**Background**

A server maker needs a hot-swap tray for 2.5-inch SAS drives. Technicians must change a drive from the cold aisle while the server runs. Volume is 200,000 trays a year.

**Goals**

- Carry an SFF-8201 drive up to 15 mm high. A SATA drive with an interposer sits 14.5 mm further forward.
- Draw the drive onto its SFF-8482 connector (25 N) over at least the last 4 mm, and push it off as far. The hand gives 20 N at most.
- Lock by itself. Release one-handed at 3 to 12 N, without tools or moving a neighbour. An unlocked tray must be obvious.
- Survive 500 swaps and a 25 N withdrawal pull.
- Show two backplane lights at the front.
- Pass air for 9 W at a 15 K rise, with 30 Pa available.
- Earth the drive. Shield openings are at most 8 mm across; contacts to the neighbour above are at most 15 mm apart.
- Weigh at most 70 g empty.

**Constraints**

Bay sizes are from the drive's centreline and the bay's mid-height:

- Clear opening: 17.0 mm high, 38.3 mm to the left, 39.4 mm to the right. Within 30 mm of the centreline, nothing separates a tray from the neighbour or wall above.
- Left front lip: 5 mm thick, with a locking face behind it and a pocket 3 mm deep.
- Rear stops: in the plane of the drive's connector end, 127.3 to 127.6 mm behind the locking face. The tray must be held against them without play.
- Drive: base upward, 7.6 mm above mid-height. Screws may enter it by 3 mm at most.
- Lights: 36.9 mm to the right, at mid-height and 4.5 mm below, 0 to 1 mm behind the connector end.
- Bay pitch: 18.4 ± 0.3 mm. The chassis wall is 10.2 ± 0.3 mm above the top tray's mid-height.
- Closed, the tray stands out at most 22 mm from the bay's face.
- Bays may lie flat or stand on edge, indoors. Plastics meet UL 94 V-0.

# The design

## What the bay leaves over

The drive's base is 7.6 mm above mid-height, so a 15 mm drive reaches 7.4 mm below it. The bay ends at 8.5 mm. That leaves 1.1 mm for running clearance, metal and air under the drive. I spend it as 0.2, 0.8 and 0.1 mm, which makes the tray 16.6 mm high.

The largest drive is 70.1 mm wide, so the rails stand 70.2 mm apart inside. The left rail has 3.2 mm to the bay's side, and the right rail 4.3 mm.

The hand has to overcome two loads: 25 N at the connector, and the preload that holds the tray against the rear stops.

## Choosing the layout

| Question | Chosen | Alternative | Why it loses |
|---|---|---|---|
| Carrier | Two rails and a front cross plate | Full steel floor | 70 × 105 × 0.8 mm adds 46 g, for about 102 g against 70 g |
| Driving the connector | Cam lever | Straight push handle | The connector alone takes 25 N; the limit is 20 N |
| Latch | Two leaves pinched together, moulded in the lever | Separate sliding button and spring | Two more pieces to fit in every tray |
| Lights | Light pipes beside the drive | Lamps in the front | Needs wiring and contacts on the tray |

## A lever that pulls in and pushes out

The pivot is 31.3 mm left of centre. The toe bears up to 8 mm from it, and the fingers push about 60 mm from it, a ratio of 7.5.

At 45° open, the toe lies within the tray's width and passes the lip. The lever's short front end then rests on the bay's face. From there to shut, the toe travels 4.7 mm. Flex in the lever and play at the pin take up to 0.6 mm of this, so the tray moves in by at least 4.1 mm. Opening reverses this: the short end pushes the tray out by the same amount.

The toe's front stands 127.8 mm ahead of the rail tips, so the bay forces 0.2 to 0.5 mm of flex into the lever. I estimate 180 N/mm at the toe, still to be tested, which gives up to 90 N. The closing force is then at most (25 + 90) × 8/60 = 15 N, before the latch's snap.

The pin carries about 130 N, or 65 N per ear. Bearing on the 1.7 mm ears is 65/(2.5 × 1.7) = 15 MPa.

A torsion spring in the hub throws an unlatched lever open. It gives about 10 N·mm shut and 4.5 N·mm open. In a bay on edge, the lever's weight opposes it with roughly 1.4 N·mm.

## Latching and being pulled

The latch is a hairpin with leaves 1.8 mm thick. Its barb overlaps a ledge in the indicator block by 0.9 mm. A 7° pinch clears it by 0.4 mm. Pinching two tabs together keeps the finger force within the lever.

The barb has 1.0 mm of fore-and-aft play, because it swings forward as the hairpin bends and must still snap in. That play gives back 1.0 × 8/62.6 = 0.13 mm at the toe, and play at the pin about 0.08 mm more. About 0.3 mm of preload flex remains in the shallowest bay, and none in the deepest.

When the technician pulls on the open lever, the toe's back lies on an anvil. A 25 N pull has an arm of about 29 mm, so the anvil sees roughly 725/6.2 = 117 N. I cut the anvil into a corner post that joins both ears, because the 1.4 mm back wall is too thin to take this alone.

## Closing the front to noise but not to air

The cross plate has 14 holes, 5 mm square. Behind the bezel's bars they leave about 340 mm² clear. The lever's vent has only about 164 mm² and is the throttle.

Removing 9 W at 15 K takes 0.5 l/s, or 3 m/s through the vent. At 2.5 velocity heads the loss is 2.5 × 0.6 × 3² ≈ 14 Pa.

Five spring fingers stand 2.5 mm above the tray. The bay presses them 0.3 to 0.9 mm. Their strip wraps under the bezel as a land for the fingers of the tray below.

## Pieces and how they are made

At 200,000 a year, progressive dies and injection moulds suit the main pieces.

| Piece | Material | Process | What it asks of the shape |
|---|---|---|---|
| Rails | DC01 steel, 0.8 mm | Progressive die, then zinc plating on the welded frame | Bend radius 0.4 mm; drive holes one thickness clear of bends |
| Shield plate | DC01 steel, 0.8 mm | Progressive die, tumbled, welded, plated | 1 mm webs; reliefs between tabs and foot |
| Bezel | PC-ABS V0 | Moulded, two slides | Draft; block cored from behind |
| Lever | PC-ABS V0 | Moulded, parted at mid-height, one slide | Hairpin open along the pull |
| Finger strip | 301 spring steel, 0.1 mm | Progressive die | Bend radius four times thickness |
| Light pipe | PC V0 | Moulded, polished | Gentle bends; gate away from the ends |
| Opening spring | 301 spring wire, 0.5 mm | Coiled | Mean diameter 6 mm |
| Pivot pin | C10C steel | Cold headed, blackened, tail rolled in place | Hollow tail |

Bought parts are two 2.2 × 6 mm thread-forming screws for the frame, and four M3 × 3.5 mm countersunk drive screws. Through the 0.8 mm rail, the drive screws enter the drive by 2.7 mm.

## Putting it together

1. Put the spring into the lever's hub and the hub between the ears. Insert the pin and roll its tail.
2. Clip the finger strip round the bezel's back, over two pegs.
3. Locate the rails on the shield plate by their studs, weld, and plate the frame.
4. Slide the light pipe into the right rail from the front.
5. Bring the frame onto the bezel's pegs and drive two screws from behind.
6. Pack four loose drive screws with the tray.

## Check against the brief

| Target | Verdict |
|---|---|
| 15 mm drive, both positions | Met on nominal sizes; only 0.1 mm is left over the gussets in the forward position, and 0.1 mm in width, so both need gauging |
| Screw entry, 3 mm at most | Met, 2.7 mm |
| Draw in and push off, 4 mm | Met, at least 4.1 mm each way; the toe's new front adds 0.2 mm to its travel and to the flex alike |
| Hand force, 20 N | Missed as drawn, at 15 N plus about 6 N of latch snap: the 5 N pinch means 5 × 20/11 × 0.9/1.3 = 6 N at the barb, and its ramp, with friction, passes on about as much. The softer lever asked for below brings the sum to 13 + 6 = 19 N, to be tested |
| Locks by itself | Met on nominal sizes; the barb swings about 0.4 mm forward as it snaps in, within its 1.0 mm of play |
| Release, 3 to 12 N | To be tested; estimate 5 N free, up to 8.5 N preloaded, and no more with the softer lever, whose preload is 0.5 × 100 = 50 N against 0.3 × 180 = 54 N |
| One hand, no tools, neighbours left in place | Met; lever 15.4 mm high at 18.4 mm pitch |
| Unlocked tray obvious | Met; with the drive plugged in, the lever springs out about 18°, until its short end meets the bay's face |
| 500 swaps | To be tested, chiefly the hairpin |
| 25 N pull | To be tested; estimate 36 MPa against a yield of 55, but 36 × 1.8^(2/3) = 53 MPa if the lever is softened by thinning it evenly, so it must be thinned most where the pull bends it least |
| Two lights at the front | Path met, with the bars' ends 36.85 mm right, at mid-height and 4.5 mm below, 0.5 to 1.5 mm from the lights; brightness to be tested |
| 9 W, 15 K, 30 Pa | To be tested; estimate 14 Pa at the vent |
| Drive earthed | Met only while all trays above are in: the path runs through screws, rails, shield and finger strip, then from tray to tray up to the chassis wall. With one out, the rails' tongues must earth the drive on the bay's sides; I ask the buyer whether these are bare metal |
| Openings 8 mm, contacts 15 mm | Missed outside the rails, where the channels are 15 mm high; met in the cross plate, 6.7 mm on the diagonal, and between contacts, 10.2 mm. A sprung metal tongue from each rail to the bay's side must split its channel into openings of 8 mm at most; the right one must be clipped in after the light pipe, between its bars, since the pipe's full-height posts couldn't slide past it. Their room beside toe and pipe, and their drag, have to be worked out, and leakage is still to be tested |
| Empty mass, 70 g | Met, 56 g |
| Bay opening | Met; 16.6 of 17.0 mm high beside the fingers, 37.9 of 38.3 mm left, 39.0 of 39.4 mm right, and the swinging toe reaches 40.8 mm in a pocket that ends at 41.3 mm; try in a gauge bay before tooling |
| Held without play | Missed; the toe pulls beside the left rail, so no preload presses the right rail to its stop. In the deepest bay, play at latch and pin also uses up the 0.2 mm of flex; about 0.3 mm is left in the shallowest. The toe's front must stand 0.2 mm further forward, to outlast the tray's own tolerance, and the lever must be softer, about 100 N/mm at the toe, so that closing takes (25 + 0.7 × 100) × 8/60 = 13 N before the snap. How much preload creep leaves in the warm lever must be worked out. For the right rail I ask the buyer: can the bay have a second locking face on that side, for a sprung hook on the bezel? The hook's room beside the light pipe, its release and its load on the hand are still open |
| Stand-out, 22 mm | Met, about 20 mm with the latch's play |
| V-0 plastics | Not shown yet; a V-0 listing holds only down to a stated thickness, so grades must be named that are listed at about 1 mm for bezel and lever and 1.2 mm for the light pipe |

These weak spots stay open:

- **Empty rails bend easily.** The left rail's section modulus is about 3.2 mm³, so at 200 MPa it takes a set from 3.2 × 200/105 ≈ 6 N sideways at its tip. A fitted drive props it; until then the packing must.
- **The open lever dislikes side loads.** I estimate 50 MPa, close to yield, from 20 N square to it at the tabs. Thinned evenly to soften it, it would see at least 50 × 1.8^(1/3) = 61 MPa, past yield, so it must stay thick where this load bends it most.
- **The lever takes up 0.5 mm, not 1 mm.** The bay's depth must hold its tolerance. The toe's new front asks the softer lever for 0.7 mm in the shallowest bay; that, and its strength against side loads, is still to be tested.
- **The fingers are not the first earth.** They reach a neighbour's land only in the last 2.4 mm of travel. Earlier static drainage depends on the rails touching bare metal guides, so the rails' tongues must touch the bay before the connector mates.

I haven't drawn the rails' tongues, the toe's new front or the softer lever yet, so the model below lacks all three. I won't release the tray until they are in and the right rail is held against its stop too, which waits for the buyer's answers about the bay's bare sides and the right-hand locking face.

design.py (build123d, millimetres) builds the pieces and their assembly, and ends with product, the parts list, where each made piece names the folder of its shop programs. Its other words: bodies: what moves as one, the first standing still; joins: how the copies of a body hold; joints: a tree, each at 0 in the pose drawn; after: joints that move first; holds_by: the pair that keeps a setting, or hand, or load; flexible: thin and springy; stops: copies that meet at the end of a range; springs: their two ends; order: each copy with the way it comes from, and how far; show: about six seconds of the product at work; set: formed after fitting; beside: lies by the product; part_of: the larger machine; limbs: a latch, tab or flap that bends as part of its piece; yearly: how many are made in a year; spec: the ratings, loads, sizes and flows of such a product; tools: tool points with their payload.

FILE: design.py
"""Hot-swap tray for a 2.5-inch SAS drive. Pieces are drawn about the tray's middle plane (z = 0), with the bezel's back at y = 0."""
import math

from build123d import *


HALF = 8.3  # half the height of rails and bezel, which enclose the gussets and an SFF-8201 drive 15 high
INSIDE = 35.1  # half the room between the rails: SFF-8201 drive, 69.85 +- 0.25 wide
DRAFT = 1
CORE_DRAFT = 0.6

# Frame: two rails, welded to the shield plate
SHEET_T, SHEET_R = 0.8, 0.4
CORNER = SHEET_T + SHEET_R
FLAT = HALF - CORNER  # half the height of a rail's flat web
RAIL_END = 119.5
LEFT, RIGHT = -1, 1
SHOULDER = {LEFT: -4.5, RIGHT: -10.3}  # where the bezel steps out ahead of each rail
RAIL_FRONT = {side: y + 0.2 for side, y in SHOULDER.items()}
FLANGE = {LEFT: 2.8, RIGHT: 3.8}
LEAD_IN, LEAD_ANGLE, LEAD_DEPTH, RELIEF = 3.5, 20, 0.5, 0.9  # the flanges' tips are bent in and tapered, to find the bay's guides
LEAD_Y, LEAD_DROP = RAIL_END - LEAD_IN, LEAD_IN * math.tan(math.radians(LEAD_ANGLE))
LEAD_ROOT = LEAD_Y - RELIEF
DRIVE_H, DRIVE_HOLES = 15, (14, 90.6)  # SFF-8201: greatest height; M3 side holes, from the connector end
INTERPOSER = 14.5  # a SATA drive sits this much further forward
HOLE_YS = [RAIL_END - y - shift for y in DRIVE_HOLES for shift in (0, INTERPOSER)]
HOLE_Z = SHEET_T + 0.1 - HALF + DRIVE_H - 3  # SFF-8201: 3 from the drive's base, which faces up; its cover clears the gussets by 0.1
HOLE_D, SINK_D = 3.35, 4.5
SLOT_Y, SLOT_L, SLOT_W = 113, 6, 1.2
JIG_Y, JIG_D = 7, 3  # locates the rail while it is welded
NOTCH, NOTCH_END = 2.9, 2.3  # the left rail's notch for the toe
LIP_YS, LIP_W, LIP_X, LIP_TOP = (42, 98), 6, 2.7, 0.5  # lips that keep the light pipe in the right rail
LIP_ROOT = LIP_X - SHEET_R - SHEET_T / 2
TAB_Y, TAB_Z = 4.4, -6.2  # the shield's side tabs lap the rails, and end ahead of a drive in the forward holes
STUD_Y, STUD_Z, STUD_D, STUD_H = 2.85, 4.6, 1.3, 0.4  # half-sheared studs of the rails, in holes of the tabs
SHIELD_TOP = HALF - 0.3
GUSSET_X, GUSSET_ROOT, GUSSET_END, GUSSET_R = 21, 3.6, 14, 8
GUSSET_OUT = INSIDE + 0.05  # meets the round of the rail's lower bend
PLATE_X = INSIDE - CORNER - SHEET_R  # half the shield's width between the reliefs of its tabs
GUSSET = [(PLATE_X, CORNER + RELIEF), (GUSSET_OUT, CORNER + 2 * RELIEF), (GUSSET_OUT, GUSSET_END), (GUSSET_X + GUSSET_END - GUSSET_ROOT, GUSSET_END), (GUSSET_X, GUSSET_ROOT, GUSSET_R)]
AIR_W, AIR_WEB, AIR_COLUMNS = 5, 1, 7  # two rows of square air holes
AIR_PITCH = AIR_W + AIR_WEB
AIR_X, AIR_Z = (AIR_COLUMNS * AIR_PITCH - AIR_WEB) / 2, AIR_W + AIR_WEB / 2
SCREW_X, SCREW_HOLE = 24, 2.5
PEG_Z, PEG_D, HOLE_PLAY = -4.4, 1.6, 0.1  # the bezel's pegs locate strip and frame

# Finger strip
STRIP_T, STRIP_R = 0.1, 0.4
FINGERS, FINGER_PITCH = 5, 10.2
STRIP_X, TIP_W, SLIT_W = 28, 5.2, 0.6
HEEL, RIDGE, TIP = (STRIP_T / 2, HALF + 0.25), (-5.6, HALF + 2.5), (-9.6, HALF - 0.2)  # middle line of a finger, y and z, as it stands free; in the bay its neighbour presses it down by 0.3 to 0.9
SLIT_BACK, SLIT_FRONT, TIP_ROOT = 2.7, 3.2, 2.2  # along the slopes, from the ridge
LAND_Y, LAND_SEAT, LAND_FREE = -8, 0.2, 3  # the strip wraps under the bezel, sprung into its seat, as a land for the fingers of the next tray
LAND_Z = LAND_SEAT - HALF - STRIP_T / 2
TIP_XS = [(i - FINGERS / 2) * FINGER_PITCH for i in range(FINGERS + 1)]

# Bezel
FACE, WALL, ROOF = -13.2, 1.4, 2.4
MOUTH = HALF - ROOF
FLANK = INSIDE - 0.2  # half the bezel's width between the rails, which it must not spread
EAR_X, EAR_R, EDGE_R = -36.3, 2.5, 0.4
BLOCK_X0, BLOCK_X1, BLOCK_Y0, BLOCK_Y1 = 30.3, 39, -21.6, -20
BLOCK_LEAD = (0.5, 1.5)  # chamfer that leads the block into the bay
LEDGE, SHUT_OFF = -19.7, 3  # the latch catches behind the block's front wall
MOUTH_X, MOUTH_LEAD = 21, (2, 1)  # chamfers that lead the hairpin into the mouth
CHANNEL_X0, CHANNEL_X1, CHANNEL_END, FUNNEL = 35.6, 38, -18.6, 0.5  # room for the light pipe
POST_Y, ANVIL_X0, ANVIL_X1 = -3, -34, -28  # a corner post from ear to ear carries the anvil, the open lever's stop
BOSS_D, BOSS_L, PILOT_D = 4.6, 5.7, 1.8  # screw bosses
WINDOW_Y0, WINDOW_Y1, TIP_PLAY = -10.8, -7.2, 0.3
HOLLOW_Y, POCKET_DEPTH = -8.5, 0.8  # room for the pressed fingers
STOP_Y, STOP_W, STOP_H = -5.4, 1.2, 1.15  # a rib stops the fingers' ridge after 1.1, before they take a set
REBATE_X, GROOVE_W = 33.4, 1.3
PIVOT = (-31.3, -8.3)
HEAD_D, HEAD_H, RECESS_D, DIMPLE_D = 4, 0.7, 5, 1.2
PIN_D, PIN_L = 2.5, 2 * (HALF - HEAD_H)
FLARE_D, FLARE_H, BORE_D, BORE_L = 3.6, 0.45, 1.6, 0.8  # the pin's hollow tail is rolled over under the lower ear
PIN_HEAD = [(PIN_D / 2, 0), (HEAD_D / 2, 0), (HEAD_D / 2, HEAD_H - 0.2), (HEAD_D / 2 - 0.2, HEAD_H), (DIMPLE_D / 2, HEAD_H), (0, HEAD_H - 0.4)]
PIN_BORE = [(0, BORE_L - PIN_L), (BORE_D / 2, BORE_L - PIN_L)]
EAR_HOLE, HUB_HOLE = 2.55, 2.6

# Lever
LEVER_HALF, LEVER_X, LEVER_BACK, LEVER_T, BOW = 7.7, -38, -15.4, 1.8, 0.6
INNER_HALF, STEP_Y = MOUTH - 0.3, -14.6  # what enters the bezel is lower than the front plate
LEAF_T, FIXED_X, LEAF_X, HAIRPIN_Y = 1.8, 22.1, 29.7, -10
HAIRPIN_T, HAIRPIN_LEAD = 2.2, 0.7  # the leaves' bend thickens toward its nose, which is chamfered
TAB_END, TAB_R, CURL_Y, CURL, BLEND_Y, BLEND_R = -31.5, 7, -23, 1.5, -17.8, 2.5
GRIP_X, GRIP_Y, GRIP_HALF, GRIP_R = 28.9, -27.5, 4, 1.1
BARB_X, BARB_HALF, BARB_LAND, BARB_RAMP, BARB_PLAY = 31.3, 2.2, 0.4, 4.5, 1  # the play lets the barb snap in, since it swings forward as the hairpin bends
NUB_X = 24.1  # the moving tab stops on a nub of the fixed one, so that a hard pinch can't overbend the hairpin
VENT_X, VENT_L, VENT_W, BARS, BAR_PITCH = 0.3, 34, 6, 3, 9.8
DISH_RIM, DISH_DEPTH = 2, 1.2
WEB_HALF, WEB_BACK = 0.55, ((-27.5, -9.8), (20, -13), (23, -15))  # web and duct grow shallower toward the tabs, so that the lever flexes against the bay's stop
DUCT_BACK, DUCT_T, FLANGE_HALF = WEB_BACK[0][1], 1.8, 4.2
HUB_R, RING_R, SLEEVE_R, HUB_FLOOR = 4.8, 3.6, 2.45, 1.5
NECK_X, NECK_W, ROOT_R = -33.5, 1.2, 0.5
TOE_TIP, TOE_R, TOE_HALF, TOE_PLAY = (-39.3, -6.8), 1.5, 2.4, 0.4
TOE_FLAT_X, TOE_ROOTS = -37.8, ((-35.5, -10), (-33.5, -4.1))
PAD_X, RIM_W, RIM_H, RIM_FOOT = 19, 1, 0.4, (2.6, 3.5)
SWING, PINCH = 45, 7  # degrees: the toe travels 4.7 and draws the tray in by at least 4.1; the barb, engaged 0.9, clears its ledge by 0.4

# Opening spring: it throws the unlatched lever out, and holds it open while the tray goes in
WIRE_D, COIL_R, COILS, COIL_PITCH = 0.5, 3, 4, 0.55
LEG_ANGLE, LEVER_LEG, BEZEL_LEG, PRELOAD = 22, 9.7, 10.4, 40  # preload: degrees that are left with the lever open
WOUND = 360 * COILS + 180 - 2 * LEG_ANGLE
COIL_Z = HUB_FLOOR + WIRE_D / 2
LEGS = ((-1, LEVER_LEG, 0), (1, BEZEL_LEG, COIL_PITCH * WOUND / 360))  # side, length, height
LEG_GAPS = ((HUB_FLOOR, ((-0.3, -6), (5, -5))), (TOE_HALF, ((5, 5), (-5, 5))))  # where the legs leave the hub's ring: floor, and corners from the pivot

# Light pipe
PIPE_X, PIPE_T, PIPE_H, PIPE_PITCH, PIPE_PLAY = 36, 1.7, 2, 4.5, 0.15
PIPE_END, POST_Z = RAIL_END - 0.5, FLAT  # it ends short of the steel tip; its posts end where the channel's bends begin, which leaves room for the gate's scar
PIPE_DROP, RISE_FROM, RISE_TO, TIE_W = 2.25, 11, -7, 1.2  # it runs below the screw heads

# Frame screw: thread-forming for plastics, with a blunt end
PT_D, PT_L, PT_HEAD, PT_HIGH = 2.2, 6, 4.4, 1.6

# Drive screw M3 x 3.5 with a small countersunk head, and where the four lie. It seats flush and enters the drive by 2.7; the drive takes 3 at most.
M3, M3_L, M3_RIM = 3, 3.5, 0.1
M3_HEAD = SINK_D - 2 * M3_RIM
LOOSE_SCREWS = [(-2, 26, -20), (5, 33, 100), (-5, 34, 250), (2, 41, 160)]


def lean(depth):
    return abs(depth) * math.tan(math.radians(CORE_DRAFT))


def across(y):
    """The plane at y, with x and z as its axes; it faces the front."""
    return Plane.XZ.offset(-y)


def rounded(corners):
    """A face from corners (u, v) or (u, v, radius)."""
    with BuildSketch() as face:
        Polygon(*[c[:2] for c in corners], align=None)
        for c in corners:
            if len(c) > 2:
                fillet(face.vertices().sort_by_distance((*c[:2], 0))[0], c[2])
    return face.sketch if face.face().normal_at().Z > 0 else Sketch([-face.face()])


def bent(points, t, r):
    """The section of a sheet of thickness t, bent along a middle line with inside radius r."""
    with BuildSketch() as section:
        with BuildLine():
            FilletPolyline(*points, radius=r + t / 2)
        trace(line_width=t)
    return section.sketch


def make_rail(side):
    """A channel with its inner face at x = 0."""
    front, flange, mid = RAIL_FRONT[side], FLANGE[side], SHEET_T / 2
    with BuildPart() as rail:
        with BuildSketch(across(LEAD_ROOT)):
            add(bent([(flange, HALF - mid), (mid, HALF - mid), (mid, mid - HALF), (flange, mid - HALF)], SHEET_T, SHEET_R))
        extrude(amount=LEAD_ROOT - front)
        with BuildSketch(Plane.YZ):  # the web's nose
            add(rounded([(LEAD_ROOT, -FLAT), (LEAD_Y, -FLAT), (RAIL_END, LEAD_DROP - FLAT), (RAIL_END, FLAT - LEAD_DROP), (LEAD_Y, FLAT), (LEAD_ROOT, FLAT)]))
        extrude(amount=SHEET_T)
        with BuildSketch(Plane.YZ.offset(CORNER)):  # the flanges' tips
            for s in (1, -1):
                add(bent([(LEAD_ROOT, s * (HALF - mid)), (LEAD_Y, s * (HALF - mid)), (RAIL_END, s * (HALF - mid - LEAD_DROP))], SHEET_T, SHEET_R))
        extrude(amount=flange - CORNER)
        with BuildSketch():
            add(rounded([(flange, LEAD_Y), (flange + LEAD_DEPTH, RAIL_END + LEAD_IN), (flange - 2 * LEAD_DEPTH, RAIL_END + LEAD_IN)]))
        extrude(amount=HALF, both=True, mode=Mode.SUBTRACT)
        with BuildSketch(Plane.YZ):
            with Locations((JIG_Y, 0)):
                Circle(JIG_D / 2)
            with Locations((SLOT_Y, HOLE_Z)):
                SlotOverall(SLOT_L, SLOT_W)
            if side == LEFT:
                with Locations((front, 0)):
                    RectangleRounded(2 * (NOTCH_END - front), 2 * NOTCH, SHEET_R)
        extrude(amount=SHEET_T, mode=Mode.SUBTRACT)
        with Locations(Plane.YZ.offset(SHEET_T)), Locations(*[(y, HOLE_Z) for y in HOLE_YS]):
            CounterSinkHole(HOLE_D / 2, SINK_D / 2, SHEET_T, 90)
        for x, mode in ((0, Mode.ADD), (SHEET_T, Mode.SUBTRACT)):  # studs and their pits
            with BuildSketch(Plane.YZ.offset(x)), Locations((STUD_Y, 0)), GridLocations(0, 2 * STUD_Z, 1, 2):
                Circle(STUD_D / 2)
            extrude(amount=-STUD_H, mode=mode)
        if side == RIGHT:
            with BuildSketch(Plane.XY.offset(-HALF)), Locations(*[(LIP_ROOT, y) for y in LIP_YS]):
                Rectangle(flange, LIP_W + 2 * RELIEF, align=(Align.MIN, Align.CENTER))
            extrude(amount=SHEET_T, mode=Mode.SUBTRACT)
            with BuildSketch(*[across(y + LIP_W / 2) for y in LIP_YS]):
                add(bent([(LIP_ROOT, mid - HALF), (LIP_X + mid, mid - HALF), (LIP_X + mid, LIP_TOP)], SHEET_T, SHEET_R))
            extrude(amount=LIP_W)
    return rail.part if side == RIGHT else mirror(rail.part, Plane.YZ)


def make_left_rail():
    return make_rail(LEFT)


def make_right_rail():
    return make_rail(RIGHT)


def fixing_holes():
    """The holes of strip and shield for the two screws and the two pegs."""
    with BuildSketch() as holes, GridLocations(2 * SCREW_X, 0, 2, 1):
        Circle(SCREW_HOLE / 2)
        with Locations((0, PEG_Z)):
            Circle((PEG_D + HOLE_PLAY) / 2)
    return holes.sketch


def make_shield_plate():
    """The frame's cross member, with its front face at y = 0: a perforated plate, whose side tabs and gusseted foot are folded back."""
    mid = SHEET_T / 2
    with BuildPart() as plate:
        with BuildSketch(Plane.YZ):
            add(bent([(mid, SHIELD_TOP), (mid, mid - HALF), (GUSSET[0][1], mid - HALF)], SHEET_T, SHEET_R))
        extrude(amount=PLATE_X, both=True)
        with BuildSketch(Plane.XY.offset(-HALF)):
            add(rounded([*GUSSET, *[(-x, *rest) for x, *rest in reversed(GUSSET)]]))
        extrude(amount=SHEET_T)
        with BuildSketch(Plane.XY.offset(TAB_Z)):
            x, y = INSIDE - mid, TAB_Y - STRIP_T
            add(bent([(-x, y), (-x, mid), (x, mid), (x, y)], SHEET_T, SHEET_R))
        extrude(amount=SHIELD_TOP - TAB_Z, dir=(0, 0, 1))
        with BuildSketch(Plane.YZ), Locations((STUD_Y - STRIP_T, 0)), GridLocations(0, 2 * STUD_Z, 1, 2):
            Circle((STUD_D + HOLE_PLAY) / 2)
        extrude(amount=INSIDE, both=True, mode=Mode.SUBTRACT)
        with BuildSketch(across(0)):
            add(fixing_holes())
            with GridLocations(AIR_PITCH, AIR_PITCH, AIR_COLUMNS, 2):
                RectangleRounded(AIR_W, AIR_W, SHEET_R)
        extrude(amount=-SHEET_T, mode=Mode.SUBTRACT)
    return plate.part


def from_ridge(end, distance):
    """The y of the point on a finger's slope that lies so far from the ridge."""
    return RIDGE[0] + (end[0] - RIDGE[0]) * distance / math.dist(end, RIDGE)


def make_finger_strip():
    """Five roof-shaped earthing fingers, whose six tips dip into the bezel's windows, on a strip that clips round its back."""
    with BuildPart() as strip:
        with BuildSketch(Plane.YZ):
            add(bent([(LAND_Y, LAND_Z), (HEEL[0], LAND_Z), HEEL, RIDGE, TIP], STRIP_T, STRIP_R))
        extrude(amount=STRIP_X, both=True)
        with BuildSketch(across(0)):
            add(fixing_holes())
            RectangleRounded(2 * AIR_X, 2 * AIR_Z, SHEET_R)
        extrude(amount=-STRIP_T, mode=Mode.SUBTRACT)
        with BuildSketch():
            with Locations((0, from_ridge(TIP, TIP_ROOT))), GridLocations(FINGER_PITCH, 0, FINGERS, 1):
                Rectangle(FINGER_PITCH - TIP_W, -FACE, align=(Align.CENTER, Align.MAX))
            back, front = from_ridge(HEEL, SLIT_BACK), from_ridge(TIP, SLIT_FRONT)
            with Locations(*[(x, (back + front) / 2) for x in TIP_XS[1:-1]]):
                SlotOverall(back - front, SLIT_W, rotation=90)
        extrude(amount=2 * HALF, mode=Mode.SUBTRACT)
    return strip.part


def toe_outline():
    """The cam toe in plan: its flat front bears on the bay's locking face, and it flares into the hub."""
    x, y = TOE_TIP
    with BuildSketch() as toe:
        add(rounded([(x, y - TOE_R), (TOE_FLAT_X, y - TOE_R), *TOE_ROOTS, (x, y + TOE_R)]))
        with Locations(TOE_TIP):
            Circle(TOE_R)
    return toe.sketch


def bezel_back_rooms():
    """What is cored out of the bezel from behind: the block up to the latch ledge, the light pipe's way and the screw holes."""
    with BuildPart() as rooms:
        for y in (0, LEDGE):
            x0, x1 = BLOCK_X0 + lean(LEDGE - FACE) - (y - LEDGE) * math.tan(math.radians(SHUT_OFF)), FLANK - WALL - lean(y)
            with BuildSketch(across(y)), Locations((x0, 0)):
                Rectangle(x1 - x0, 2 * (MOUTH - lean(y)), align=(Align.MIN, Align.CENTER))
        loft()
        with BuildSketch(across(SHOULDER[RIGHT])), Locations((CHANNEL_X0, 0)):
            Rectangle(CHANNEL_X1 - CHANNEL_X0, 2 * (HALF - WALL), align=(Align.MIN, Align.CENTER))
        extrude(amount=SHOULDER[RIGHT] - CHANNEL_END, taper=CORE_DRAFT)
        with BuildSketch(Plane.YZ.offset(PIPE_X - PIPE_PLAY)), GridLocations(0, PIPE_PITCH, 1, 2):  # windows, with their funnels
            z = PIPE_H / 2 + PIPE_PLAY
            edge = [(BLOCK_Y0, z), (CHANNEL_END - FUNNEL, z), (CHANNEL_END, z + FUNNEL)]
            add(rounded([*edge, *[(y, -z) for y, z in reversed(edge)]]))
        extrude(amount=PIPE_T + 2 * PIPE_PLAY)
        with BuildSketch(across(0)), GridLocations(2 * SCREW_X, 0, 2, 1):
            Circle(PILOT_D / 2)
        extrude(amount=BOSS_L)
    return rooms.part


def bezel_top_pockets():
    """The hollow under the fingers and the windows for their tips, the rebate along the right rail, and the pin's recess with its groove."""
    with BuildPart() as pockets:
        with BuildSketch(Plane.XY.offset(HALF)), Locations(*[(x, WINDOW_Y0) for x in TIP_XS]):
            Rectangle(TIP_W + 2 * TIP_PLAY, WINDOW_Y1 - WINDOW_Y0, align=(Align.CENTER, Align.MIN))
        extrude(amount=-ROOF - 0.2)
        with BuildSketch(Plane.XY.offset(HALF)):
            with Locations((0, HOLLOW_Y)):
                Rectangle(2 * TIP_XS[-1], WINDOW_Y1 + TIP_PLAY - HOLLOW_Y, align=(Align.CENTER, Align.MIN))
            with Locations((REBATE_X, 0)):
                Rectangle(FLANK - REBATE_X, -SHOULDER[RIGHT], align=(Align.MIN, Align.MAX))
        extrude(amount=-POCKET_DEPTH)
        with BuildSketch(Plane.XY.offset(HALF)), Locations(PIVOT):
            Circle(RECESS_D / 2)
            Rectangle(GROOVE_W, -PIVOT[1] - 1, align=(Align.CENTER, Align.MIN))
        extrude(amount=-HEAD_H)
    return pockets.part


def bezel_bottom_pockets():
    """The seat of the strip's land, and the recess for the pin's rolled tail."""
    with BuildPart() as pockets:
        with BuildSketch(Plane.YZ):
            z = LAND_SEAT - HALF
            add(rounded([(LAND_Y - TIP_PLAY, -HALF), (0, -HALF), (0, z + STRIP_R), (-STRIP_R, z), (LAND_Y - TIP_PLAY, z)]))
        extrude(amount=STRIP_X + TIP_PLAY, both=True)
        with BuildSketch(Plane.XY.offset(-HALF)), Locations(PIVOT):
            Circle(RECESS_D / 2)
        extrude(amount=HEAD_H)
    return pockets.part

def make_bezel():
    """A box, open to the front and the left, with the pivot ears at the left and the indicator block at the right."""
    left, right = SHOULDER[LEFT], SHOULDER[RIGHT]
    with BuildPart() as bezel:
        with BuildSketch():
            add(rounded([(FLANK - lean(right), 0), (lean(left) - FLANK, 0), (-FLANK, left), (EAR_X, left), (EAR_X + lean(FACE - left), FACE, EAR_R), (BLOCK_X0, FACE),
                         (BLOCK_X0 + lean(BLOCK_Y0 - FACE), BLOCK_Y0, 0.8), (BLOCK_X1 - lean(BLOCK_Y1 - right), BLOCK_Y1, 0.5),
                         (BLOCK_X1, right - BLOCK_LEAD[1]), (BLOCK_X1 - BLOCK_LEAD[0], right), (FLANK, right)]))
        extrude(amount=HALF, both=True)
        fillet([e for e in bezel.edges() if abs(e.center().Z) > HALF - 0.01 and e.bounding_box().min.Y < FACE + 0.01 + EAR_R], EDGE_R)
        with BuildSketch(across(FACE)), Locations((BLOCK_X0, 0)):  # room for the lever
            Rectangle(BLOCK_X0 - LEVER_X, 2 * MOUTH, align=(Align.MAX, Align.CENTER))
        extrude(amount=FACE + WALL, taper=CORE_DRAFT, mode=Mode.SUBTRACT)
        for y, z in ((FACE, MOUTH + MOUTH_LEAD[1]), (FACE + MOUTH_LEAD[0], MOUTH - lean(MOUTH_LEAD[0]))):
            with BuildSketch(across(y)), Locations((MOUTH_X + lean(y - FACE), 0)):
                Rectangle(BLOCK_X0 - MOUTH_X - 2 * lean(y - FACE), 2 * z, align=(Align.MIN, Align.CENTER))
        loft(mode=Mode.SUBTRACT)
        with BuildSketch(across(-WALL)), Locations((lean(left) - FLANK, 0)):  # corner post and anvil
            Rectangle(FLANK + ANVIL_X1, 2 * HALF - ROOF, align=(Align.MIN, Align.CENTER))
        extrude(amount=-POST_Y - WALL)
        with BuildSketch(across(-WALL)), GridLocations(2 * SCREW_X, 0, 2, 1):
            Circle(BOSS_D / 2)
        extrude(amount=BOSS_L - WALL, taper=CORE_DRAFT)
        with BuildSketch(across(0)), Locations((0, PEG_Z)), GridLocations(2 * SCREW_X, 0, 2, 1):
            Circle(PEG_D / 2)
        extrude(amount=-STRIP_T - SHEET_T, taper=DRAFT)
        with BuildSketch(Plane.XY.offset(HALF)), Locations((0, STOP_Y)):  # the fingers' stop
            Rectangle(2 * TIP_XS[-1], STOP_W)
        extrude(amount=STOP_H, taper=DRAFT)
        with BuildSketch(across(0)):  # air passages, with two bars ahead of the shield's webs
            RectangleRounded(2 * AIR_X, 2 * AIR_Z, SHEET_R)
            with GridLocations(3 * AIR_PITCH, 0, 2, 1):
                Rectangle(WALL, 2 * AIR_Z, mode=Mode.SUBTRACT)
        extrude(amount=WALL, mode=Mode.SUBTRACT)
        with BuildSketch():  # the toe's window; the toe's back lies flat on the anvil when the lever is open
            add(toe_outline().rotate(Axis((*PIVOT, 0), (0, 0, -1)), SWING))
            with Locations((ANVIL_X0, 0)):
                Rectangle(ANVIL_X0 - EAR_X, -2 * FACE, align=(Align.MAX, Align.CENTER))
        extrude(amount=TOE_HALF + TOE_PLAY, both=True, mode=Mode.SUBTRACT)
        add(bezel_back_rooms(), mode=Mode.SUBTRACT)
        add(bezel_top_pockets(), mode=Mode.SUBTRACT)
        add(bezel_bottom_pockets(), mode=Mode.SUBTRACT)
        with Locations(PIVOT):
            Hole(EAR_HOLE / 2)
    return bezel.part


def lever_vent():
    """A shallow dish in the lever's front, and four air passages between three bars."""
    front = LEVER_BACK - LEVER_T
    with BuildPart() as vent:
        for y, rim in ((front - 2, DISH_RIM), (front, DISH_RIM), (front + DISH_DEPTH, 0)):
            with BuildSketch(across(y)), Locations((VENT_X, 0)):
                SlotOverall(VENT_L + 2 * rim, VENT_W + 2 * rim)
        loft(ruled=True)
        with BuildSketch(across(front + DISH_DEPTH)), Locations((VENT_X, 0)):
            SlotOverall(VENT_L, VENT_W)
            with GridLocations(BAR_PITCH, 0, BARS, 1):
                Rectangle(WALL, VENT_W, mode=Mode.SUBTRACT)
        extrude(amount=front + DISH_DEPTH - DUCT_BACK, taper=CORE_DRAFT)
    return vent.part


def make_lever():
    """Bowed plate, hub with cam toe, and a hairpin latch whose two leaves end in the pinch tabs."""
    px, py = PIVOT
    front, inner, leaf = LEVER_BACK - LEVER_T, FIXED_X + LEAF_T, LEAF_X - LEAF_T
    middle, bend, crotch = (FIXED_X + LEAF_X) / 2, (LEAF_X - FIXED_X) / 2, HAIRPIN_Y + LEAF_T - HAIRPIN_T
    with BuildPart() as lever:
        with BuildSketch() as plan:
            with BuildLine():
                blend = (FIXED_X - BLEND_R, BLEND_Y)
                SagittaArc((LEVER_X, front), blend, BOW)
                RadiusArc(blend, (FIXED_X, BLEND_Y - BLEND_R), BLEND_R)
                for x, root in ((FIXED_X, BLEND_Y - BLEND_R), (inner, crotch), (leaf, crotch), (LEAF_X, HAIRPIN_Y)):
                    Line((x, root), (x, CURL_Y))
                    TangentArc((x, CURL_Y), (x - CURL, TAB_END), tangent=(0, -1))
                for x in (FIXED_X, leaf):
                    Line((x - CURL, TAB_END), (x + LEAF_T - CURL, TAB_END))
                for y, r in ((HAIRPIN_Y, bend), (crotch, bend - LEAF_T)):
                    CenterArc((middle, y), r, 0, 180)
                Line((FIXED_X, HAIRPIN_Y), (FIXED_X, LEVER_BACK))
                SagittaArc((LEVER_X, LEVER_BACK), (FIXED_X, LEVER_BACK), BOW)
                Line((LEVER_X, LEVER_BACK), (LEVER_X, front))
            make_face()
            fillet(plan.vertices().sort_by_distance((FIXED_X, LEVER_BACK, 0))[0], ROOT_R)
        extrude(amount=LEVER_HALF, dir=(0, 0, 1), taper=DRAFT)
        with BuildSketch(Plane.YZ):
            nose = HAIRPIN_Y + bend
            add(rounded([(nose + 1, 0), (nose + 1, INNER_HALF - 2 * HAIRPIN_LEAD), (nose - 1, INNER_HALF), (STEP_Y, INNER_HALF), (STEP_Y, LEVER_HALF), (TAB_END, LEVER_HALF, TAB_R), (TAB_END, 0)]))
        extrude(amount=-TAB_END - LEVER_X, both=True, mode=Mode.INTERSECT)
        top = lever.edges().filter_by(lambda e: e.bounding_box().min.Z > 0.1 and e.center().Z > HALF / 2 and e.length > BLEND_R)
        fillet(top.filter_by(lambda e: e.bounding_box().min.Y < STEP_Y - 0.1), EDGE_R)
        skin = LEVER_BACK - BOW  # lies within the plate all along it
        with BuildSketch() as hub:  # hub and its neck
            with Locations(PIVOT):
                Circle(HUB_R)
            with Locations((NECK_X, skin)):
                Rectangle(NECK_W, py - skin, align=Align.MIN)
            fillet(hub.vertices().filter_by_position(Axis.Y, STEP_Y, py - 1), ROOT_R)
        extrude(amount=INNER_HALF, taper=DRAFT)
        with BuildSketch():  # web from the hub to the fixed leaf
            add(rounded([*WEB_BACK, (WEB_BACK[-1][0], skin), (NECK_X + NECK_W / 2, skin), (NECK_X + NECK_W / 2, py)]))
        extrude(amount=WEB_HALF)
        with BuildPart():  # duct behind the vent, and a flange from it to the hub
            with BuildSketch(across(skin)), Locations((VENT_X, 0)):
                SlotOverall(VENT_L + 2 * DUCT_T, VENT_W + 2 * DUCT_T)
            extrude(amount=skin - DUCT_BACK)
            with BuildSketch():
                (x0, y0), (x1, y1) = WEB_BACK[:2]
                x = VENT_X - (VENT_L - VENT_W) / 2
                add(rounded([(x0 - 1, y0 - WALL), (x, y0 - WALL + (y1 - y0) * (x - x0) / (x1 - x0)), (x, py), (x0 - 1, py)]))
            extrude(amount=FLANGE_HALF, taper=DRAFT)
            with BuildSketch():
                add(rounded([(x0, front), (x1, front), (x1, y1), (x0, y0)]))
            extrude(amount=LEVER_HALF, taper=DRAFT, mode=Mode.INTERSECT)
        with BuildSketch():  # pad that stops the lever on the bezel's face
            pad = FACE + MOUTH * math.tan(math.radians(DRAFT))
            with Locations((PAD_X, skin)):
                Rectangle(WALL, pad - skin, align=(Align.CENTER, Align.MIN))
        extrude(amount=HALF - ROOF / 2, taper=DRAFT)
        with BuildSketch():
            add(toe_outline())
        extrude(amount=TOE_HALF)
        with BuildSketch():  # barb, with its ramp to the rear, and the nub
            catch = LEDGE + BARB_PLAY
            add(rounded([(leaf + LEAF_T / 2, catch), (BARB_X, catch), (BARB_X, catch + BARB_LAND), (leaf + LEAF_T / 2, catch + BARB_LAND + BARB_RAMP)]))
            with Locations((NUB_X, GRIP_Y)):
                Rectangle(LEAF_T, WALL, align=(Align.MAX, Align.CENTER))
        extrude(amount=BARB_HALF)
        with BuildSketch(Plane.XZ.shift_origin((GRIP_X, 0, 0)).offset(-GRIP_Y)):  # grip rib of the moving tab
            with BuildLine():
                Polyline((0, GRIP_HALF), (0, 0), (GRIP_R, 0))
                TangentArc((GRIP_R, 0), (0, GRIP_HALF), tangent=(0, 1))
            make_face()
        revolve(axis=Axis((GRIP_X, GRIP_Y, 0), (0, 0, 1)))
        with BuildSketch(Plane.XZ.shift_origin((px, 0, 0)).offset(-py)):  # the hub is cored out
            add(rounded([(SLEEVE_R, HUB_FLOOR, 0.25), (RING_R - 0.1, HUB_FLOOR, 0.25), (RING_R, INNER_HALF), (SLEEVE_R - 0.1, INNER_HALF)]))
        revolve(axis=Axis((px, py, 0), (0, 0, 1)), mode=Mode.SUBTRACT)
        mirror(about=Plane.XY)
        for z, gap in LEG_GAPS:
            with BuildSketch(Plane.XY.offset(z)), Locations(PIVOT):
                add(rounded([(0, 0), *gap]))
                Circle(COIL_R, mode=Mode.SUBTRACT)
            extrude(amount=INNER_HALF, taper=-DRAFT, mode=Mode.SUBTRACT)
        with BuildSketch(across(front + RIM_H)):  # rim of the label panel
            x0, z, (foot_w, foot_h) = LEVER_X + 0.2, LEVER_HALF, RIM_FOOT
            add(rounded([(x0, -z), (x0 + foot_w, -z), (x0 + foot_w, foot_h - z), (x0 + RIM_W, foot_h - z), (x0 + RIM_W, z), (x0, z)]))
        extrude(amount=2 * RIM_H)
        add(lever_vent(), mode=Mode.SUBTRACT)
        with Locations(PIVOT):
            Hole(HUB_HOLE / 2)
    return lever.part


def spring_leg(side, length, z):
    """Root and tip of one of the spring's legs, about the coil's axis."""
    turn = Location((0, 0, z), side * LEG_ANGLE)
    return [(turn * Pos(x, side * COIL_R)).position for x in (0, length)]


def make_opening_spring():
    """A torsion spring round the hub's sleeve, as it sits with the lever shut; the coils are drawn as a ring"""
    with BuildPart() as spring:
        with BuildSketch(Plane.XZ), Locations((COIL_R, LEGS[1][2] / 2)):
            SlotCenterToCenter(LEGS[1][2], WIRE_D, rotation=90)
        revolve(axis=Axis.Z)
        for leg in LEGS:
            root, tip = spring_leg(*leg)
            with BuildSketch(Plane(root, z_dir=tip - root)):
                Circle(WIRE_D / 2 - 0.01)
            extrude(amount=leg[1])
    return spring.part


def make_light_pipe():
    """Two bars, from the rail's tip to the block's windows, tied by posts that stand between the rail's flanges."""
    with BuildPart() as pipe:
        with BuildSketch(Plane.YZ):
            for z in (PIPE_PITCH / 2, -PIPE_PITCH / 2):
                with BuildLine():
                    turn = ((RISE_FROM + RISE_TO) / 2, z - PIPE_DROP / 2)
                    Line((PIPE_END, z - PIPE_DROP), (RISE_FROM, z - PIPE_DROP))
                    TangentArc((RISE_FROM, z - PIPE_DROP), turn, tangent=(-1, 0))
                    TangentArc((RISE_TO, z), turn, tangent=(1, 0))
                    Line((RISE_TO, z), (BLOCK_Y0, z))
                trace(line_width=PIPE_H)
            with Locations((CHANNEL_END + PIPE_PLAY + TIE_W / 2, 0)):
                Rectangle(TIE_W, PIPE_PITCH)
            with Locations(*[(y, 0) for y in LIP_YS]):
                Rectangle(TIE_W, 2 * POST_Z)
        extrude(amount=PIPE_T)
        with BuildSketch(Plane.YZ), Locations((LIP_YS[0] - LIP_W / 2 - PIPE_PLAY - TIE_W / 2, -PIPE_DROP)):  # stop against the front lip
            Rectangle(TIE_W, PIPE_PITCH - PIPE_H + 1)
        extrude(amount=INSIDE + LIP_X + SHEET_T - PIPE_X)
        split(bisect_by=Plane((BLOCK_X0 - PIPE_X, BLOCK_Y0, 0), z_dir=(BLOCK_Y0 - BLOCK_Y1, BLOCK_X1 - BLOCK_X0, 0)))
    return pipe.part


def make_pivot_pin():
    """A semi-tubular rivet as set: it ties the two ears together."""
    with BuildPart() as pin:
        with BuildSketch(Plane.XZ):
            end = -PIN_L - FLARE_H
            add(rounded([*PIN_BORE, (BORE_D / 2, end, 0.3), (FLARE_D / 2, end, 0.3), (FLARE_D / 2, -PIN_L), (PIN_D / 2, -PIN_L), *PIN_HEAD]))
        revolve(axis=Axis.Z)
    return pin.part


def cross_recess(top, width, depth):
    with BuildPart() as recess:
        with BuildSketch(Plane.XY.offset(top)):
            Rectangle(width, 0.6)
            Rectangle(0.6, width)
        extrude(amount=-depth)
        with Locations((0, 0, top)):
            Cone(0.4, width / 2, depth, align=(Align.CENTER, Align.CENTER, Align.MAX), mode=Mode.INTERSECT)
    return recess.part


def make_frame_screw():
    with BuildPart() as screw:
        with BuildSketch(Plane.XZ):
            add(rounded([(0, -PT_L), (PT_D / 2 - 0.3, -PT_L), (PT_D / 2, 0.5 - PT_L), (PT_D / 2, 0), (PT_HEAD / 2, 0), (PT_HEAD / 2, PT_HIGH, 0.9), (0, PT_HIGH)]))
        revolve(axis=Axis.Z)
        add(cross_recess(PT_HIGH, 2, 1.1), mode=Mode.SUBTRACT)
    return screw.part


def make_drive_screw():
    with BuildPart() as screw:
        with BuildSketch(Plane.XZ):
            cone = (M3_HEAD - M3) / 2
            add(rounded([(0, -M3_L), (M3 / 2 - 0.3, -M3_L), (M3 / 2, 0.3 - M3_L), (M3 / 2, -M3_RIM - cone), (M3_HEAD / 2, -M3_RIM), (M3_HEAD / 2, 0), (0, 0)]))
        revolve(axis=Axis.Z)
        add(cross_recess(0, 2.8, 1.4), mode=Mode.SUBTRACT)
    return screw.part


def lying(x, y, turn):
    """The place of a drive screw that lies on its head's rim and its tip."""
    tilt = math.atan((M3_HEAD - M3) / 2 / (M3_L - M3_RIM - 0.3))
    return Pos(x, y, M3_HEAD / 2 * math.cos(tilt) + M3_RIM * math.sin(tilt)) * Rot(0, 0, turn) * Rot(90 - math.degrees(tilt), 0, 0)


if __name__ == "__main__":
    frame_screw, drive_screw = make_frame_screw(), make_drive_screw()
    assembly = Compound(children=[
        Location((0, 0, HALF)) * make_bezel(),  # Bezel-1
        Location((0, 0, HALF)) * make_lever(),  # Lever-1
        Location((*PIVOT, HALF + COIL_Z)) * make_opening_spring(),  # Opening spring-1
        Location((*PIVOT, 2 * HALF - HEAD_H)) * make_pivot_pin(),  # Pivot pin-1
        Location((0, 0, HALF)) * make_finger_strip(),  # Finger strip-1
        Location((0, STRIP_T, HALF)) * make_shield_plate(),  # Shield plate-1
        Location((-INSIDE, 0, HALF)) * make_left_rail(),  # Left rail-1
        Location((INSIDE, 0, HALF)) * make_right_rail(),  # Right rail-1
        Location((PIPE_X, 0, HALF)) * make_light_pipe(),  # Light pipe-1
        *[Location((side * SCREW_X, STRIP_T + SHEET_T, HALF), (-90, 0, 0)) * frame_screw for side in (LEFT, RIGHT)],  # Frame screw
        *[lying(*place) * drive_screw for place in LOOSE_SCREWS],  # Drive screw
    ])

DRIVE_SCREWS = [f"Drive screw-{n + 1}" for n in range(len(LOOSE_SCREWS))]
LEVER_TIP, BEZEL_TIP = [list(spring_leg(*leg)[1] + (*PIVOT, HALF + COIL_Z)) for leg in LEGS]
product = {
    "name": "2.5-inch hot-swap SAS drive tray",
    "yearly": 200000,
    "pieces": {
        "Bezel": {"folder": "bezel", "material": "PC-ABS V0", "finish": "black plastic"},
        "Lever": {"folder": "lever", "material": "PC-ABS V0", "finish": "black plastic"},
        "Opening spring": {"folder": "opening_spring", "material": "stainless spring steel 301", "finish": "stainless steel", "flexible": True},
        "Pivot pin": {"folder": "pivot_pin", "material": "cold-heading steel C10C", "finish": "blackened steel", "set": True},
        "Finger strip": {"folder": "finger_strip", "material": "stainless spring steel 301", "finish": "stainless steel", "flexible": True},
        "Shield plate": {"folder": "shield_plate", "material": "steel DC01", "finish": "zinc steel"},
        "Left rail": {"folder": "left_rail", "material": "steel DC01", "finish": "zinc steel"},
        "Right rail": {"folder": "right_rail", "material": "steel DC01", "finish": "zinc steel"},
        "Light pipe": {"folder": "light_pipe", "material": "PC V0", "finish": "clear"},
        "Frame screw": {"bought": "thread-forming pan-head screw for plastics 2.2 x 6, cross recess", "material": "steel", "finish": "zinc steel", "grams": 0.3,
                        "threads": [{"male": True, "d": PT_D, "pitch": -0.98, "from": [0, 0, 0], "to": [0, 0, -PT_L]}]},
        "Drive screw": {"bought": "countersunk cross-head drive screw M3 x 3.5, small head 4.5", "material": "steel", "finish": "zinc steel", "grams": 0.2,
                        "threads": [{"male": True, "d": M3, "pitch": 0.5, "from": [0, 0, -M3_RIM - (M3_HEAD - M3) / 2], "to": [0, 0, -M3_L]}]},
    },
    "bodies": {"frame": ["Bezel-1"], "lever": ["Lever-1"]},
    # Each rail is laser-welded to the shield, along the side tab and along the gusset
    "joins": [["Pivot pin-1", "Bezel-1", "stake"], ["Left rail-1", "Shield plate-1", "weld"], ["Right rail-1", "Shield plate-1", "weld"]],
    "springs": [{"copy": "Opening spring-1", "from": ["frame", BEZEL_TIP], "to": ["lever", LEVER_TIP]}],
    # The barb holds the lever shut, the spring holds it open. Only opening needs the pinch: on closing, the barb's ramp bends the leaf
    "joints": [{"name": "open", "type": "hinge", "on": "frame", "moves": "lever", "at": [*PIVOT, HALF], "axis": [0, 0, -1], "range": [0, SWING],
                "after": {"latch": PINCH}, "holds_by": ["Lever-1", "Bezel-1"]}],
    "limbs": [{"name": "latch", "of": "Lever-1", "box": [[(FIXED_X + LEAF_X) / 2 - 0.5, TAB_END - 1, -HALF], [BARB_X + 1, -BOSS_L, HALF]],
               "at": [(FIXED_X + LEAF_X) / 2, HAIRPIN_Y + (LEAF_X - FIXED_X - HAIRPIN_T) / 2, 0], "axis": [0, 0, -1], "range": [0, PINCH]}],
    "stops": [{"joint": "open", "at": 0, "between": ["Lever-1", "Bezel-1"]}, {"joint": "open", "at": SWING, "between": ["Lever-1", "Bezel-1"]}],
    "order": [
        {"put": ["Bezel-1"]},
        {"group": "sprung lever", "steps": [{"put": ["Lever-1"]}, {"put": ["Opening spring-1"], "from": [0, 0, 1], "travel": 10}]},
        {"put": ["@sprung lever"], "from": [0, -1, 0], "travel": 25},
        {"put": ["Pivot pin-1"], "from": [0, 0, 1], "travel": 20},
        {"put": ["Finger strip-1"], "from": [0, 1, 0], "travel": 15},
        {"group": "welded frame", "steps": [{"put": ["Shield plate-1"]}, {"put": ["Left rail-1"], "from": [-1, 0, 0], "travel": 10},
                                            {"put": ["Right rail-1"], "from": [1, 0, 0], "travel": 10}]},
        {"group": "frame with pipe", "steps": [{"put": ["@welded frame"]}, {"put": ["Light pipe-1"], "from": [0, -1, 0], "travel": 135}]},
        {"put": ["@frame with pipe"], "from": [0, 1, 0], "travel": 40},
        {"put": ["Frame screw-1", "Frame screw-2"], "from": [0, 1, 0], "travel": 10},
        {"put": DRIVE_SCREWS, "from": [0, 0, 1], "travel": 20},
    ],
    "beside": DRIVE_SCREWS,
    "part_of": "server",
    "show": [{"move": {"latch": PINCH}, "seconds": 0.8}, {"move": {"open": SWING}, "seconds": 1.6}, {"move": {"latch": 0}, "seconds": 0.6},
             {"move": {"latch": PINCH}, "seconds": 0.6}, {"move": {"open": 0}, "seconds": 1.6}, {"move": {"latch": 0}, "seconds": 0.8}],
    "spec": {"mates": [["Left rail-1", "drive 2.5 bay"]],  # the channels and the toe fit the maker's own server bay
             "swap": {"pull": [0, -1, 0], "grip": "Lever-1", "release": "latch", "tools": False},
             "air": {"in": [0, -1, 0], "watts": 9, "rise": 15},  # the drive's heat, carried off by the server's fans
             "loads": [{"on": "Lever-1", "newtons": 25, "way": [0, 1, 0], "at": [TOE_TIP[0], TOE_TIP[1] - TOE_R, HALF]}],  # the connector's mating force, on the toe
             "size": [80, 151, 19], "grams": 56},
}
